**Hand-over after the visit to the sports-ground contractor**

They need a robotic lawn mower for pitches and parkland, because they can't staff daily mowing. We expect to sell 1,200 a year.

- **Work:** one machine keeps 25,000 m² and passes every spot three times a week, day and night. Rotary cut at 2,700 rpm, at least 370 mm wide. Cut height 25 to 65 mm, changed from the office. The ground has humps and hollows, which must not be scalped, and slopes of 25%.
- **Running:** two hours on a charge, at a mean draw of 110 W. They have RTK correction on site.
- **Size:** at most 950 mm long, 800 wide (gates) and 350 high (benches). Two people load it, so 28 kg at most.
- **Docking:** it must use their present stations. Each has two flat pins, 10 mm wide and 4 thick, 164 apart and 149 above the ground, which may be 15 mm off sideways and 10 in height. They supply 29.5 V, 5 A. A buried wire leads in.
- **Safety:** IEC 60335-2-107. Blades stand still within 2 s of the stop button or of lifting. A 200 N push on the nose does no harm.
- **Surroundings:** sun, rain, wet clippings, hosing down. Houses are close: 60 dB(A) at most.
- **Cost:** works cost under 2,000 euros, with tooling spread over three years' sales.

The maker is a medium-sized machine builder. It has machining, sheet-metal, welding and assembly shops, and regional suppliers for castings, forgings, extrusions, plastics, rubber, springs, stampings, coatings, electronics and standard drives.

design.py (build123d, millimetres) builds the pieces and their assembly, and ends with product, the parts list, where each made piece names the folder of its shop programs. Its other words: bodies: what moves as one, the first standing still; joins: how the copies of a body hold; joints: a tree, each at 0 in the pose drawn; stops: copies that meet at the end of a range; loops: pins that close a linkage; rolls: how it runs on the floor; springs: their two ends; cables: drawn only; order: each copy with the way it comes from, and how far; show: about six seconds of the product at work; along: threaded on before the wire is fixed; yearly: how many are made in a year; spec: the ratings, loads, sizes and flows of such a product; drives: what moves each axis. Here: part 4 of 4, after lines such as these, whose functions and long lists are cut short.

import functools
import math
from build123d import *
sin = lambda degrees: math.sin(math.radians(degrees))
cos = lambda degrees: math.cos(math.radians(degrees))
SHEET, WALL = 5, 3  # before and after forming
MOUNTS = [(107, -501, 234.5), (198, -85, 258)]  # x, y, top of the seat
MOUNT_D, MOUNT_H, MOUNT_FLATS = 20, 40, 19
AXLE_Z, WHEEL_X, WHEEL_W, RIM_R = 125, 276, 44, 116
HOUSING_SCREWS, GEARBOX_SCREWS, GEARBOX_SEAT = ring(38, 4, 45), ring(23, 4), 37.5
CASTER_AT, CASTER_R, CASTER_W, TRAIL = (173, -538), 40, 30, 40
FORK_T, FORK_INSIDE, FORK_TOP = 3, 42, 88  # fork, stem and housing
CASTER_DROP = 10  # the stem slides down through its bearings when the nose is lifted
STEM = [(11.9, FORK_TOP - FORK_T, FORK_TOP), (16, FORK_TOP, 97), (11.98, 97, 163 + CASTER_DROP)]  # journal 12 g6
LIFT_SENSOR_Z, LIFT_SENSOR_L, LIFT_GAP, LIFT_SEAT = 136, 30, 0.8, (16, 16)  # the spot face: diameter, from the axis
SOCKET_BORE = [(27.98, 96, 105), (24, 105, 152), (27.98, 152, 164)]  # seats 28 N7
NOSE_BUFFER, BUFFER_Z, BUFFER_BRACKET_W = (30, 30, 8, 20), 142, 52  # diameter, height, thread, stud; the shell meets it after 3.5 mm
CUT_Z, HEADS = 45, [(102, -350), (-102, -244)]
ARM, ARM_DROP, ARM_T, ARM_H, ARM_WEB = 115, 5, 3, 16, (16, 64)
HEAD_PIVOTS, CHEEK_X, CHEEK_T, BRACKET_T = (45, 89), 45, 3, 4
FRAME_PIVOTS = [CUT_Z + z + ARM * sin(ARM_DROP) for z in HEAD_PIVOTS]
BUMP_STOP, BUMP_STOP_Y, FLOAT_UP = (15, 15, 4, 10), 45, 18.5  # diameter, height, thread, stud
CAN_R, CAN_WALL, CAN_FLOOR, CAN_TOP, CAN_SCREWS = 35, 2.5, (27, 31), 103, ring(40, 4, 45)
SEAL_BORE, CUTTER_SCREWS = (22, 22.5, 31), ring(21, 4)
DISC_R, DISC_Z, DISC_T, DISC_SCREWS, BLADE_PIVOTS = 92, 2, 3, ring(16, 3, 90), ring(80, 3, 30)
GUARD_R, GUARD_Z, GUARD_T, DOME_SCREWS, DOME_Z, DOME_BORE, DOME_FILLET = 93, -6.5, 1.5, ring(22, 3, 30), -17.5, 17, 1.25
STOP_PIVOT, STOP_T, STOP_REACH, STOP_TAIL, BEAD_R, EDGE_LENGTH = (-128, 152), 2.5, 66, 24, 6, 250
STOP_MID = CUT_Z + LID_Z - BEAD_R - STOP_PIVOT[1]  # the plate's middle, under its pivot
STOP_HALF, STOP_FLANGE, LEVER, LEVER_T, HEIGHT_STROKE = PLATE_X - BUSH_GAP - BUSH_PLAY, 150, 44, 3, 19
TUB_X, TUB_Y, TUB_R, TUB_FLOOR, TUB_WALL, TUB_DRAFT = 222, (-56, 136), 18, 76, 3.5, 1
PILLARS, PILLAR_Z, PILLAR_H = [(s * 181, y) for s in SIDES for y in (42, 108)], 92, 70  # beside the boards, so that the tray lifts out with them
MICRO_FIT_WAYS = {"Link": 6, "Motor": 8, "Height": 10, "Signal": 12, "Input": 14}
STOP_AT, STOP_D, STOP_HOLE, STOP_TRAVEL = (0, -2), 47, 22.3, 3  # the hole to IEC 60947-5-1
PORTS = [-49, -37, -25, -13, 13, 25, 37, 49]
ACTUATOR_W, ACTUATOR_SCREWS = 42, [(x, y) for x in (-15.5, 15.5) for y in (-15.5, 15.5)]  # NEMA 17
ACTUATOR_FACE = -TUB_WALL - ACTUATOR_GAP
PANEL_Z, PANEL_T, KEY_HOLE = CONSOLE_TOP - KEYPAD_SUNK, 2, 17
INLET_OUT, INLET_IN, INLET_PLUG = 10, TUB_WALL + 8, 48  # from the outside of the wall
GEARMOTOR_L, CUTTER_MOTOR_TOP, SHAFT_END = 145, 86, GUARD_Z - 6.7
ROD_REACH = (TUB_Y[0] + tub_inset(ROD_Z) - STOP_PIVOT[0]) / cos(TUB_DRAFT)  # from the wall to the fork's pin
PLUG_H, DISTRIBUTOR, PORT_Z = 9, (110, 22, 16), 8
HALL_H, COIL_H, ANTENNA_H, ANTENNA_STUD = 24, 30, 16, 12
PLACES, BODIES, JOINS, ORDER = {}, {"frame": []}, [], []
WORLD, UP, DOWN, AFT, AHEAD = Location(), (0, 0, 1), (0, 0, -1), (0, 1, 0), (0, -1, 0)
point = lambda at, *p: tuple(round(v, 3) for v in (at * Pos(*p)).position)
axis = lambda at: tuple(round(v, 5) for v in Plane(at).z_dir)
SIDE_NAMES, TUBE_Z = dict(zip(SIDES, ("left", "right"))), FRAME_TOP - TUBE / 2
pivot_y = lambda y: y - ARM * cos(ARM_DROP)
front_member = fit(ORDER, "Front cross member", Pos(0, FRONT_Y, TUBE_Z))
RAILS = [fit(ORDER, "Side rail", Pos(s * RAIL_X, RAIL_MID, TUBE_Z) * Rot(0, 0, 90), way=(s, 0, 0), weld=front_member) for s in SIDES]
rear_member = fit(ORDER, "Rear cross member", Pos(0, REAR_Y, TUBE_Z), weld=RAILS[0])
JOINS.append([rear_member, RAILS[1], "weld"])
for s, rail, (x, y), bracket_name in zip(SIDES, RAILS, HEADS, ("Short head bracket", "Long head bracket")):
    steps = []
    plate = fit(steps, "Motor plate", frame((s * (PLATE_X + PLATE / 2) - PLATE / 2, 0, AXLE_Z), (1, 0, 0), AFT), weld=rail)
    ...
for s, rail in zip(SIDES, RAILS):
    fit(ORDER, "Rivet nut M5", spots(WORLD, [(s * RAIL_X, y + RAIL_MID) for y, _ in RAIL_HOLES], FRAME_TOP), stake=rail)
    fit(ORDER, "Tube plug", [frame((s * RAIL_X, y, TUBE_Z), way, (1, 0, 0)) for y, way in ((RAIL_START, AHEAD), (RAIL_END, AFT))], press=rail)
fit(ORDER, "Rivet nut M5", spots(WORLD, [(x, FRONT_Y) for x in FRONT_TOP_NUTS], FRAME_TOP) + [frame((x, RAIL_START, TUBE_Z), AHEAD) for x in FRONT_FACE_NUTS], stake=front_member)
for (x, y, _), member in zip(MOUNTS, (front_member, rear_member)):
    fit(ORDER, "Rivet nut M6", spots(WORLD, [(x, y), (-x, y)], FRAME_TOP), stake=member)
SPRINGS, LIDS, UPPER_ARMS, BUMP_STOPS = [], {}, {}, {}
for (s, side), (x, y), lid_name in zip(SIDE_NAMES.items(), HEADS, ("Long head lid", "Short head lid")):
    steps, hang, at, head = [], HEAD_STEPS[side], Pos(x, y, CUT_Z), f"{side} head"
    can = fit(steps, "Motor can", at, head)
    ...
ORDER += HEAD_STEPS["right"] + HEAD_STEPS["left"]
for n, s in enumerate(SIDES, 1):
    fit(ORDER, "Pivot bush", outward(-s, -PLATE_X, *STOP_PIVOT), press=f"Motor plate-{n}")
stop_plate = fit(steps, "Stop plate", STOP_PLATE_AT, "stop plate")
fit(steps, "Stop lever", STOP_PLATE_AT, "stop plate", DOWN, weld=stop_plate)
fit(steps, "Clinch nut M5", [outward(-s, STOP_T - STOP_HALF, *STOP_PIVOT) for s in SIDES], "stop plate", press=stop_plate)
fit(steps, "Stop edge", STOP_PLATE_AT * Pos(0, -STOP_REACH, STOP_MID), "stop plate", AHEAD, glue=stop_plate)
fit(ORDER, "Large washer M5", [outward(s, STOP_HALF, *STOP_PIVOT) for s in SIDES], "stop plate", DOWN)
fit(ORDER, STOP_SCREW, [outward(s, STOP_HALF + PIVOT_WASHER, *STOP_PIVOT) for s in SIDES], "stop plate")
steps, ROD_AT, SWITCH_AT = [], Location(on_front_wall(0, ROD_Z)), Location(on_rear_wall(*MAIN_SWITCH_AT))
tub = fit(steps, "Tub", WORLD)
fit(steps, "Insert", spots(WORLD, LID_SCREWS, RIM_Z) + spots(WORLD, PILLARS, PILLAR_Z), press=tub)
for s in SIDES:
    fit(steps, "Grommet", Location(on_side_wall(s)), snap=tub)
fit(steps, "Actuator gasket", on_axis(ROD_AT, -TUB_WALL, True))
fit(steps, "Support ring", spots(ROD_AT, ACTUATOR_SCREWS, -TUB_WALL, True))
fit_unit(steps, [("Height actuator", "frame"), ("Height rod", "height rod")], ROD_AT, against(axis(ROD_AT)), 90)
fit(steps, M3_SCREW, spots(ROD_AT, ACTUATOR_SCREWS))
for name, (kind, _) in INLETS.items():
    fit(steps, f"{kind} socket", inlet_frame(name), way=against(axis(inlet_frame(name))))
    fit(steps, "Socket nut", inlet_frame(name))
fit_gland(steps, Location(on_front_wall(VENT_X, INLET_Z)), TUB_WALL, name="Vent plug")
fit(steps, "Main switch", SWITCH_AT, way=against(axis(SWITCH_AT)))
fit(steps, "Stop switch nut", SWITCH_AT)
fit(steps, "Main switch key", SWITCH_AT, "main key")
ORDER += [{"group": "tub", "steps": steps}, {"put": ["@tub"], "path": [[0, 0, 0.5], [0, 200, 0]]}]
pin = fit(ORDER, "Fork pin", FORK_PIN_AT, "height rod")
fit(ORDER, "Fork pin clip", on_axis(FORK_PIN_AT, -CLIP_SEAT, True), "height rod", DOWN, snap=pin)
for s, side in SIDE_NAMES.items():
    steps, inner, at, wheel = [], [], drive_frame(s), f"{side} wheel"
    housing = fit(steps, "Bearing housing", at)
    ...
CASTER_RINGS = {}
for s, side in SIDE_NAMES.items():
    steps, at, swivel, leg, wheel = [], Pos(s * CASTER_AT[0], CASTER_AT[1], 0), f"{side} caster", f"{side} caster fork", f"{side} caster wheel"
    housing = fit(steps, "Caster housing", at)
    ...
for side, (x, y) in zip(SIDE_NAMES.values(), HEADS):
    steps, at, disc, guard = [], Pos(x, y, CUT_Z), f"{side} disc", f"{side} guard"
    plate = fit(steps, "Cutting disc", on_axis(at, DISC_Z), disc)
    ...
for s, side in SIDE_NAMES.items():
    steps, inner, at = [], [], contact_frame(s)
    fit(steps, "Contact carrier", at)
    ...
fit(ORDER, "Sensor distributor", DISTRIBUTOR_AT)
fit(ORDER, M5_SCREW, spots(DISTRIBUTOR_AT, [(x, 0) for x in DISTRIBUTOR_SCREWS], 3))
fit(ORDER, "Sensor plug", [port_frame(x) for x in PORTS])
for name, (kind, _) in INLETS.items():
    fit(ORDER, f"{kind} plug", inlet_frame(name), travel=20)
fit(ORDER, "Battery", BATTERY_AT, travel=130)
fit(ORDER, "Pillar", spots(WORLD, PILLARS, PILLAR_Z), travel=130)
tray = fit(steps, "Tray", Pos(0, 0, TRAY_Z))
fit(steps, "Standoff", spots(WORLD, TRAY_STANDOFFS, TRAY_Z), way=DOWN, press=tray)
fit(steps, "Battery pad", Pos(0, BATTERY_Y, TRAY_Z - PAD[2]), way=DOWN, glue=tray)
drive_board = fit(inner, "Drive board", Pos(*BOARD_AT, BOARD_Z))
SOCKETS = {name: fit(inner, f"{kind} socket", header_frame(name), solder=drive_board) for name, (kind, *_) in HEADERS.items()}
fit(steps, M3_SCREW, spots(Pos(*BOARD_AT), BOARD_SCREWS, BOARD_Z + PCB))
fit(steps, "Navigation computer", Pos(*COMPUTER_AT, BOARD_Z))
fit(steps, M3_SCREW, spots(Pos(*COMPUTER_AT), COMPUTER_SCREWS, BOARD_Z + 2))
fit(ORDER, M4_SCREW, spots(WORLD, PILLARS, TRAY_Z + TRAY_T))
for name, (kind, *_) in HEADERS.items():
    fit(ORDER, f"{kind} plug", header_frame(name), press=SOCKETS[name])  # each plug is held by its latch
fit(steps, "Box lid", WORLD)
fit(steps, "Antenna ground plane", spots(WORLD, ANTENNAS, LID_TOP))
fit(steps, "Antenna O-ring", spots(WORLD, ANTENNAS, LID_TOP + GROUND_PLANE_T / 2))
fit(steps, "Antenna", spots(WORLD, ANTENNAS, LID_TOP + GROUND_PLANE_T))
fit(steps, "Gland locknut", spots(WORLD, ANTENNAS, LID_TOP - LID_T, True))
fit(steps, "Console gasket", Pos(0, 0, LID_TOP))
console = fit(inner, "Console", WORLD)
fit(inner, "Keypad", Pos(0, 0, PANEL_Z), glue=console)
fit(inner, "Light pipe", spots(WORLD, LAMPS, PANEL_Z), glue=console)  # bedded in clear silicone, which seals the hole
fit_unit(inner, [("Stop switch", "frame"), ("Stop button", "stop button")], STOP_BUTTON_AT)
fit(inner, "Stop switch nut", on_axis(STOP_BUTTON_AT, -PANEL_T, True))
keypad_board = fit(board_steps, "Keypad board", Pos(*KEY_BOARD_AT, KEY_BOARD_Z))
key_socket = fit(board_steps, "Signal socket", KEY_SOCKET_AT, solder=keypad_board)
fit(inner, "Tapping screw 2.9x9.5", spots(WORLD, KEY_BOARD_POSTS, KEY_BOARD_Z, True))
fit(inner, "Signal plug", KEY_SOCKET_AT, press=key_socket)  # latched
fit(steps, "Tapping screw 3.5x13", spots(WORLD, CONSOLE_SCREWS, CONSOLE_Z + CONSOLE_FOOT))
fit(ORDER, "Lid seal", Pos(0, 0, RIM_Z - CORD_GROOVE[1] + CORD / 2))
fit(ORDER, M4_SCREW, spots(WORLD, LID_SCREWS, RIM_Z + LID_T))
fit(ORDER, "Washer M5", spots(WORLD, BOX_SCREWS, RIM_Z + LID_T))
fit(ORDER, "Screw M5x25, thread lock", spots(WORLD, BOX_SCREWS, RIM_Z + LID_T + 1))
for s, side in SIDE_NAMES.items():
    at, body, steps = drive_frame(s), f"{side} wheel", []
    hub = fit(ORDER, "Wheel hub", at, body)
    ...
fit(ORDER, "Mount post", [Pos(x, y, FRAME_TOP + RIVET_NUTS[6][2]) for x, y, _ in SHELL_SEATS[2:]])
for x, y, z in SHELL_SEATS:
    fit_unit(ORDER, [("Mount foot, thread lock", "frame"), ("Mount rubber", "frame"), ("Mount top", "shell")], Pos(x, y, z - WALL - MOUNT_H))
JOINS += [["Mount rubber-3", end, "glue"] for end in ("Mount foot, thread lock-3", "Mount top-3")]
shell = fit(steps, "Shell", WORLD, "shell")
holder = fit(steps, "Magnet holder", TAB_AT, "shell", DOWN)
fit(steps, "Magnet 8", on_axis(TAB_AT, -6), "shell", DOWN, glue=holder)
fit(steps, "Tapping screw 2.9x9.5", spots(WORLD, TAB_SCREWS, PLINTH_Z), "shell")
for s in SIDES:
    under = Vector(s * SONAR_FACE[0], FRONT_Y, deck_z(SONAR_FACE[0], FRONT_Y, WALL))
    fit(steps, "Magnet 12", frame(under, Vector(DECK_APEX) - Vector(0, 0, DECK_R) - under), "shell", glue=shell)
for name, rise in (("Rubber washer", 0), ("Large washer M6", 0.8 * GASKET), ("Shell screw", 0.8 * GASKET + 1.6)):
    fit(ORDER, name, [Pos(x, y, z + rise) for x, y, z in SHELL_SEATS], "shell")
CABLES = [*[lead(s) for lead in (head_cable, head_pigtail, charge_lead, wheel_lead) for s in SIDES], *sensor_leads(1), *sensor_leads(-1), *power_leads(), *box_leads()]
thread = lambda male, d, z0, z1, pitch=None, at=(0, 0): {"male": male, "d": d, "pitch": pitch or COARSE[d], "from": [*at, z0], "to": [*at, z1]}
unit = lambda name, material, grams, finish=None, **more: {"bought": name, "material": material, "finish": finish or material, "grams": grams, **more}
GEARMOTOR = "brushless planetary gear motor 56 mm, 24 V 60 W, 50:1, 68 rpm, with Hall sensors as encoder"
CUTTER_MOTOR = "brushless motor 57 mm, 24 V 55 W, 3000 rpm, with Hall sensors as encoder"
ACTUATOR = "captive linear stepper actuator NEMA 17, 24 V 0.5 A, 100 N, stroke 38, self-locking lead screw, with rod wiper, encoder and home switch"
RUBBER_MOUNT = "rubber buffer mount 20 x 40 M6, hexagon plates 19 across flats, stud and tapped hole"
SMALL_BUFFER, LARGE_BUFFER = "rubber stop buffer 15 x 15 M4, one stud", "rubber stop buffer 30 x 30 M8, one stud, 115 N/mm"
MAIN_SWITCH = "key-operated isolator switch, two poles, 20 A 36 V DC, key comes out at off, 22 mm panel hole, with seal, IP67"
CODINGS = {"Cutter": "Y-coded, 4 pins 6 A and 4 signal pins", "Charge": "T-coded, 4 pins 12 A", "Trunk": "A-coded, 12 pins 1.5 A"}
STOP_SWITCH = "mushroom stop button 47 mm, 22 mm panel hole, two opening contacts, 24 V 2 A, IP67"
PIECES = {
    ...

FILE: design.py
    "Tapping screw 3.5x13": {"bought": "TAPPING 3.5x13", "finish": "stainless steel"},
    "Caster bolt": {"bought": "ISO4017 M8x60", "finish": "stainless steel"},
    "Set screw, thread lock": {"bought": "ISO4026 M4x6", "finish": "stainless steel"},
    "Pivot screw, thread lock": unit("shoulder screw 8 x 5, M5, A2", "stainless steel", 6.5, threads=[thread(True, 5, 0, -8)]),
    "Stop plate screw, thread lock": unit("shoulder screw 8 x 8, M5, A2", "stainless steel", 7.7, threads=[thread(True, 5, 0, -8)]),
    "Blade screw, thread lock": unit("low-head shoulder screw 7 x 1.2, M4, A2", "stainless steel", 2.5, threads=[thread(True, 4, 0, -6)]),
    "Lock nut M8": {"bought": "ISO7040 M8", "finish": "stainless steel"},
    "Large washer M5": unit("large washer ISO7093 M5, 15 x 1.2, A2", "stainless steel", 1.5),
    "Contact sleeve": unit("round spacer M4 x 3, outside 7, tinned brass", "brass", 0.6, "tin"),
    "Axle spacer": unit("bearing spacer 15.2 x 19 x 13, steel", "steel", 10),
    "Washer M5": {"bought": "ISO7089 M5", "finish": "stainless steel"},
    "Large washer M4": unit("large washer ISO7093 M4, 12 x 1, A2", "stainless steel", 0.8),
    "Large washer M6": unit("large washer ISO7093 M6, 18 x 1.6, A2", "stainless steel", 2.8),
    "Rubber washer": unit("sealing washer M6, 17 x 1, EPDM", "rubber EPDM", 0.3, "black rubber"),
    "Bonded seal": unit("bonded seal M4, 4.5 x 7 x 1, A2 with NBR lip", "stainless steel", 0.15),
    "Support ring": unit("support ring DIN 988 3 x 6 x 1, A2", "stainless steel", 0.16),
    "Antenna O-ring": {"bought": "ORING 12x2"},
    "Vent plug": unit("membrane vent plug M12 x 1.5 with seal, nylon, IP68", "pa6", 3, "black plastic", threads=[thread(True, 12, 0, -10, 1.5)]),
    "Long spacer": unit("round spacer M8 x 14, outside 12, A2", "stainless steel", 6.7),
    "Short spacer": unit("round spacer M8 x 7, outside 12, A2", "stainless steel", 3.4),
    "Fork pin": unit("headed clevis pin 4 x 13 with groove, A2", "stainless steel", 1.5),
    "Fork pin clip": {"bought": "DIN6799 3.2", "finish": "stainless steel"},
    "Rivet nut M5": unit("blind rivet nut M5, flat head, sheet 0.5-3, A2", "stainless steel", 2, threads=[thread(False, 5, -6.5, -12)], set=True),
    "Rivet nut M6": unit("blind rivet nut M6, flat head, sheet 0.5-3, A2", "stainless steel", 4, threads=[thread(False, 6, -7.5, -14)], set=True),
    "Clinch nut M5": {"bought": "CLINCH M5", "finish": "stainless steel"},
    "Clinch nut M4": {"bought": "CLINCH M4", "finish": "stainless steel"},
    "Standoff": {"bought": "STANDOFF M3x8"},
    "Insert": {"bought": "INSERT M4x8"},
    "Pillar": unit("male-female hexagon standoff M4 x 70 + 8, 7 across flats, brass", "brass", 25, threads=[thread(True, 4, 0, -8), thread(False, 4, PILLAR_H, PILLAR_H - 10)]),
    "Bearing 6002-2RS outer ring": unit("BEARING 6002-2RS", "steel", 21),
    "Bearing 6002-2RS inner ring": unit("BEARING 6002-2RS", "steel", 10),
    "Bearing 6001-2RS outer ring": unit("BEARING 6001-2RS", "steel", 15),
    "Bearing 6001-2RS inner ring": unit("BEARING 6001-2RS", "steel", 7),
    "Bearing 608-2RS outer ring": unit("BEARING 608-2RS", "steel", 8),
    "Bearing 608-2RS inner ring": unit("BEARING 608-2RS", "steel", 4),
    "Circlip 15": unit("shaft circlip DIN 471 15 x 1, groove 14.3 x 1.1", "spring steel", 0.7),
    "Circlip 12": unit("shaft circlip DIN 471 12 x 1, groove 11.5 x 1.1, stainless", "stainless spring steel", 0.5, "stainless steel"),
    "Axle seal": unit("rotary shaft seal 15 x 32 x 7, type A, nbr", "rubber NBR", 9, "black rubber"),
    "Cutter seal": unit("rotary shaft seal 10 x 22 x 7, type A, nbr", "rubber NBR", 4.6, "black rubber"),
    "O-ring": {"bought": "ORING 35x1.5"},
    "Lid seal": unit("O-ring 390 x 3, EPDM", "rubber EPDM", 10, "black rubber"),
    "Grommet": unit("rubber grommet for a 68 mm hole, 68 x 56, 3.5 mm panel", "rubber EPDM", 14, "black rubber"),
    "Pivot bush": unit("flanged plain bush 8 x 10 x 4, flange 15, plastic", "filled pa6 with solid lubricant", 0.4, "dark grey plastic"),
    "Keyless bush": unit("keyless locking bush 15 x 28, four screws, 40 N m", "stainless steel", 65),
    "Tube plug": unit("tube end plug or cap, plug for tube 25 x 25 x 1-2.5", "polyethylene", 3.7, "black plastic"),
    "Cable clip": unit("nylon P-clip 13 mm, 12 wide, M5, black", "pa6", 1.4, "black plastic"),
    "Cable gland": unit("cable gland M12 x 1.5 with seal, cable 3.5 to 7 mm, nylon, IP68", "pa6", 4, "black plastic", threads=[thread(True, 12, 0, -8, 1.5)]),
    "Gland locknut": unit("gland locknut M12 x 1.5, nylon", "pa6", 1, "black plastic", threads=[thread(False, 12, 0, 5, 1.5)]),
    "Ring terminal": unit("ring cable lug M4, 1.5 mm2, tinned", "copper", 1, "tin"),
    "Bump stop stud": unit(SMALL_BUFFER, "zinc steel", 3.7, threads=[thread(True, BUMP_STOP[2], 0, -BUMP_STOP[3])]),
    "Bump stop": unit(SMALL_BUFFER, "rubber CR", 3, "black rubber"),
    "Nose buffer stud": unit(LARGE_BUFFER, "zinc steel", 19, threads=[thread(True, NOSE_BUFFER[2], 0, -NOSE_BUFFER[3])]),
    "Nose buffer": unit(LARGE_BUFFER, "rubber CR", 26, "black rubber"),
    "Magnet 8": {"bought": "MAGNET 8x3"},
    "Magnet 12": {"bought": "MAGNET 12x3"},
    "Mount foot, thread lock": unit(RUBBER_MOUNT, "zinc steel", 8, threads=[thread(True, 6, 0, -15)]),
    "Mount rubber": unit(RUBBER_MOUNT, "rubber CR", 14, "black rubber"),
    "Mount top": unit(RUBBER_MOUNT, "zinc steel", 6, threads=[thread(False, 6, MOUNT_H, MOUNT_H - 8)]),
    "Wheel gearmotor": unit(GEARMOTOR, "steel", 1550, "dark grey paint", threads=[thread(False, 4, 0, -10, at=p) for p in GEARBOX_SCREWS]),
    "Gearmotor shaft": unit(GEARMOTOR, "steel", 39),
    "Cutting motor": unit(CUTTER_MOTOR, "steel", 520, "dark grey paint", threads=[thread(False, 4, CAN_FLOOR[1], CAN_FLOOR[1] + 8, at=p) for p in CUTTER_SCREWS]),
    "Cutting motor shaft": unit(CUTTER_MOTOR, "stainless steel", 46, threads=[thread(False, 4, SHAFT_END, SHAFT_END + 12)]),
    "Height actuator": unit(ACTUATOR, "steel", 380, "black paint", threads=[thread(False, 3, ACTUATOR_FACE, ACTUATOR_FACE - 6, at=p) for p in ACTUATOR_SCREWS]),
    "Height rod": unit(ACTUATOR, "stainless steel", 28),
    "Battery": unit("LiFePO4 battery pack 25.6 V 9.6 Ah with BMS protection, thermistor and fuse", "ABS", 2600, "#2c5aa0 plastic"),
    "Navigation computer": unit("navigation computer with RTK GNSS receiver, inertial sensor and 4G modem, 9-36 V 6 W", "aluminium", 240, "black paint"),
    "Antenna": unit("GNSS and 4G puck antenna, 60 mm, sealed M12 stud", "ASA", 70, "black plastic", threads=[thread(True, 12, 0, -ANTENNA_STUD, 1.5)]),
    "Stop switch": unit(STOP_SWITCH, "PA6", 28, "black plastic", threads=[thread(True, 22, 0, -11, 1)]),
    "Stop button": unit(STOP_SWITCH, "PC", 12, "#d3121a plastic"),
    "Stop switch nut": unit("panel nut M22 x 1", "PA6", 1.5, "black plastic", threads=[thread(False, 22, 0, 4, 1)]),
    "Main switch": unit(MAIN_SWITCH, "PA6", 55, "black plastic", threads=[thread(True, 22, 0, 9, 1)]),
    "Main switch key": unit(MAIN_SWITCH, "PA6", 5, "#d3121a plastic"),
    "Light pipe": unit("light pipe 2.8 x 10 with head, for a 3 mm panel hole, clear", "PC", 0.1, "clear"),
    "Sonar sensor": unit("potted ultrasonic ranging module 40 kHz with its own driver, receiver and horn, 36 mm, 0.2 to 4 m, trigger and echo lines, 5 V, IP67, with lead", "ABS", 32, "black plastic"),
    "Lift sensor": unit("inductive proximity switch M8 x 1 x 30, flush, range 2 mm, NPN, normally open, 5 to 30 V, IP67, with lead", "stainless steel", 12, threads=[thread(True, 8, 0, LIFT_SENSOR_L, 1)]),
    "Sensor nut": {"bought": "ISO4035 M8x1", "finish": "stainless steel"},
    "Shell Hall sensor": unit("potted linear Hall sensor, flange mount, 5 V, with lead", "PA6", 8, "black plastic"),
    "Wire pickup coil": unit("potted pickup coil 100 mH, M5 base, with lead", "PA6", 16, "black plastic", threads=[thread(False, 5, 0, -13)]),
    "Sensor distributor": unit("M8 sensor distributor box, eight ports, IP67, with trunk cable", "PBT", 85, "dark grey plastic", threads=[{"male": False, "d": 8, "pitch": 1, "from": [x, DISTRIBUTOR[1] / 2, PORT_Z], "to": [x, DISTRIBUTOR[1] / 2 - 7, PORT_Z]} for x in PORTS]),

    "Sensor plug": unit("M8 sensor plug, 4 pins, keyed, IP67", "TPU", 5, "black plastic", threads=[thread(True, 8, 0, -6, 1)]),
    **{f"{kind} socket": unit(f"circular connector M12 {coding}, panel socket, rear mount M16, with seal and pigtail, IP67", "brass", 22, "nickel",
                              threads=[thread(True, 16, 0, INLET_OUT, 1.5), thread(False, 12, INLET_OUT, 1, 1)]) for kind, coding in CODINGS.items()},
    **{f"{kind} plug": unit(f"circular cable plug M12 {coding}, straight, IP67", "TPU", 16, "black plastic", threads=[thread(True, 12, INLET_OUT, 2, 1)]) for kind, coding in CODINGS.items()},
    "Socket nut": unit("panel nut M16 x 1.5, nickel-plated brass", "brass", 3, "nickel", threads=[thread(False, 16, 0, 3, 1.5)]),
    **{f"{kind} socket": unit(f"Molex Micro-Fit 3.0 vertical header, {ways} ways", "PA6", round(0.185 * ways, 1), "black plastic") for kind, ways in MICRO_FIT_WAYS.items()},
    **{f"{kind} plug": unit(f"Molex Micro-Fit 3.0 latching receptacle, {ways} ways", "PA6", round(0.185 * ways, 1), "black plastic") for kind, ways in MICRO_FIT_WAYS.items()},
    "Power socket": unit("Molex Mini-Fit Jr vertical header, 4 ways", "PA6", 2, "white plastic"),
    "Power plug": unit("Molex Mini-Fit Jr latching receptacle, 4 ways", "PA6", 2, "white plastic"),
    "Dock socket": unit("JST VH vertical header B2P-VH, 2 ways, 10 A", "PA6", 0.7, "white plastic"),
    "Dock plug": unit("JST VH latching receptacle VHR-2N, 2 ways, 10 A", "PA6", 0.9, "white plastic"),
}


def floats_at(height):
    """The arms' angles when both heads rest on the stop plate."""
    tilt = math.atan2(height * cos(TUB_DRAFT), LEVER + height * sin(TUB_DRAFT))
    rise = STOP_REACH * math.sin(tilt) + STOP_MID * (math.cos(tilt) - 1)
    angle = round(ARM_DROP - math.degrees(math.asin(sin(ARM_DROP) - rise / ARM)), 2)
    return {"left float": angle, "right float": angle}


X_AXIS, LOWEST = [1, 0, 0], {"height": -HEIGHT_STROKE}
FLOAT_DOWN = -floats_at(-HEIGHT_STROKE)["left float"]
cut_at = lambda height: {"height": height, **floats_at(height)}
hinge = lambda name, on, at, way, moves=None, **more: {"name": name, "type": "hinge", "on": on, "moves": moves or name, "at": list(at), "axis": list(way), **more}
JOINTS = [{"name": "height", "type": "slide", "on": "frame", "moves": "height rod", "at": point(ROD_AT, 0, 0, 0), "axis": axis(ROD_AT), "range": [-HEIGHT_STROKE, HEIGHT_STROKE],
           "after": {"left float": FLOAT_UP, "right float": FLOAT_UP}},
          hinge("bumper", "frame", (*MOUNTS[1][:2], MOUNTS[1][2] - WALL - MOUNT_H / 2), UP, "shell", range=[-1, 1], flexes="Mount rubber-3"),
          hinge("stop plate", "frame", (0, *STOP_PIVOT), X_AXIS, range=[-24, 24]),
          hinge("main key", "frame", point(SWITCH_AT, 0, 0, 0), axis(SWITCH_AT), range=[0, 90], holds_by=["Main switch-1", "Main switch key-1"]),
          {"name": "stop button", "type": "slide", "on": "frame", "moves": "stop button", "at": [*STOP_AT, PANEL_Z], "axis": DOWN, "range": [0, STOP_TRAVEL], "holds_by": "hand"}]  # the switch's own spring brings it back
LOOPS = [{"between": ["stop plate", "height rod"], "type": "slot", "at": point(ROD_AT, 0, 0, ROD_REACH), "axis": X_AXIS, "along": UP}]
DRIVES = [{"joint": "height", "by": ["Height actuator-1", "Height rod-1"], "rated": 100, "peak": 100, "speed": 5}]
STOPS = [{"joint": "stop button", "at": STOP_TRAVEL, "between": ["Stop button-1", "Stop switch-1"]}]
for n, ((s, side), (x, y)) in enumerate(zip(SIDE_NAMES.items(), HEADS), 1):
    caster = (s * CASTER_AT[0], CASTER_AT[1])
    JOINTS += [hinge(f"{side} wheel", "frame", (s * WHEEL_X, 0, AXLE_Z), X_AXIS),
               hinge(f"{side} caster", "frame", (*caster, FORK_TOP), UP),
               hinge(f"{side} upper ring", "frame", (*caster, SOCKET_BORE[2][1]), UP),  # the stem slides in it
               {"name": f"{side} caster drop", "type": "slide", "on": f"{side} caster", "moves": f"{side} caster fork", "at": [*caster, STEM[2][1]], "axis": DOWN, "range": [0, CASTER_DROP],
                "holds_by": "load", "lifted": True},
               hinge(f"{side} caster wheel", f"{side} caster fork", (caster[0], caster[1] + TRAIL, CASTER_R), X_AXIS),
               hinge(f"{side} float", "frame", (x, pivot_y(y), FRAME_PIVOTS[1]), X_AXIS, f"{side} upper arm", range=[-FLOAT_DOWN, FLOAT_UP], after=LOWEST),
               hinge(f"{side} lower arm", "frame", (x, pivot_y(y), FRAME_PIVOTS[0]), X_AXIS, range=[-FLOAT_DOWN, FLOAT_UP]),
               hinge(f"{side} head", f"{side} upper arm", (x, y, CUT_Z + HEAD_PIVOTS[1]), X_AXIS, range=[-FLOAT_UP, FLOAT_DOWN]),
               hinge(f"{side} disc", f"{side} head", (x, y, CUT_Z), UP),
               hinge(f"{side} guard", f"{side} disc", (x, y, CUT_Z + GUARD_Z), UP),
               *[hinge(f"{side} blade {k}", f"{side} disc", (x + u, y + v, CUT_Z), UP) for k, (u, v) in enumerate(BLADE_PIVOTS, 1)]]
    LOOPS.append({"between": [f"{side} lower arm", f"{side} head"], "at": [x, y, CUT_Z + HEAD_PIVOTS[0]], "axis": X_AXIS})
    STOPS += [{"joint": f"{side} float", "at": -FLOAT_DOWN, "between": [LIDS[side], "Stop edge-1"]}, {"joint": f"{side} float", "at": FLOAT_UP, "between": [UPPER_ARMS[side], BUMP_STOPS[side]]},
              *[{"joint": f"{side} caster drop", "at": at, "between": [f"{name}-{n}", ring_name]} for at, name, ring_name in zip((0, CASTER_DROP), ("Caster stem", "Circlip 12"), CASTER_RINGS[side])]]
    DRIVES += [{"joint": f"{side} wheel", "by": [f"Wheel gearmotor-{n}", f"Gearmotor shaft-{n}"], "rated": 6, "peak": 12, "speed": 408},
               {"joint": f"{side} disc", "by": [f"Cutting motor-{n}", f"Cutting motor shaft-{n}"], "rated": 0.175, "peak": 0.3, "speed": 16200}]

product = {
    "name": "Robotic turf mower",
    "yearly": 1200,
    "pieces": PIECES,
    "bodies": BODIES,
    "joins": JOINS,
    "joints": JOINTS,
    "loops": LOOPS,
    "stops": STOPS,
    "springs": SPRINGS,
    "drives": DRIVES,
    "rolls": {"along": AHEAD, "wheels": [[f"{side} {joint}", f"{tyre}-{n}"] for joint, tyre in (("wheel", "Tyre"), ("caster wheel", "Caster tyre")) for n, side in enumerate(SIDE_NAMES.values(), 1)]},
    # Supply: the battery gives 25.6 V by one pole of the main switch to the drive board's 15 A fuse; the controller keeps the sum of all loads under 14 A, on two 9 A contacts a pole.
    # The station charges it with 29.5 V 5 A by the two contacts, the switch's other pole, a 7 A fuse, the charge switch and two diodes. With the key out, nothing is live.
    # Motor rail, 25.6 V behind the stop relay: wheel motors 3.1 A rated and 6.2 A peak, cutting motors 2.8 A and 4.8 A, each on a three-phase driver for 3.5 A and 6.5 A; the stepper 0.5 A on two bridges.
    # The rail is precharged before the relay closes, and measured: if it is live with the relay off, the controller refuses to start.
    # Each motor's own cable carries its windings and its Hall sensors or encoder. The discs brake at 4.8 A in 1 s, and a diode round the relay returns their energy to the battery.
    # 12 V 0.2 A from a converter on the board: the drivers' gates and the buzzer that warns before a start.
    # 5 V 1 A from a second one, fed by battery or station, so that a flat mower wakes on its dock: Hall sensors, encoder, sonars, shell and lift sensors (by distributor and trunk, with the two coils).
    # 3.3 V 0.1 A: controller, and the keypad board with its two lamps and the tail's two lift sensors.
    # The navigation computer takes 25.6 V 0.25 A by a switch on the board and a serial link by its own cable, and feeds the antennas by their coaxial leads. It and the 12 V are off in standby.
    # The sonars slow the mower to 0.2 m/s before it touches. The casters' sensors tell a lifted nose, the shell's a bump or a lifted tail, and the inertial sensor a tilt.
    # The stop button's first contact lies in the relay's coil circuit and cuts the motor rail; the controller reads the second, brakes, and keeps the relay open until a key restarts it.
    # All that lies outside the box is unplugged at its four sealed sockets.
    "cables": CABLES,
    "order": ORDER,
    "show": [{"move": {**cut_at(HEIGHT_STROKE), "left disc": 360, "right disc": -360}, "seconds": 1}, {"move": {**cut_at(0), "left disc": 720, "right disc": -720}, "seconds": 0.8},
             {"move": {**cut_at(-12), "left disc": 1080, "right disc": -1080}, "seconds": 0.7},
             {"move": {"roll": 600, "left disc": 2880, "right disc": -2880}, "seconds": 2.5, "steady": True},
             {"move": {"bumper": 1}, "seconds": 0.3},
             {"move": {**cut_at(0), "bumper": 0, "left caster": 60, "right caster": 60, "stop button": STOP_TRAVEL}, "seconds": 1}],
    "spec": {"size": [850, None, 300], "grams": 25000, "volts": 25.6, "watts": 110, "run_hours": 2, "use": "outdoor", "rpm": 2700,
             "loads": [{"joint": "left wheel", "newton_metres": 12}, {"on": "Shell-1", "newtons": 200, "way": AFT, "at": [0, -657, 85]}]},
}
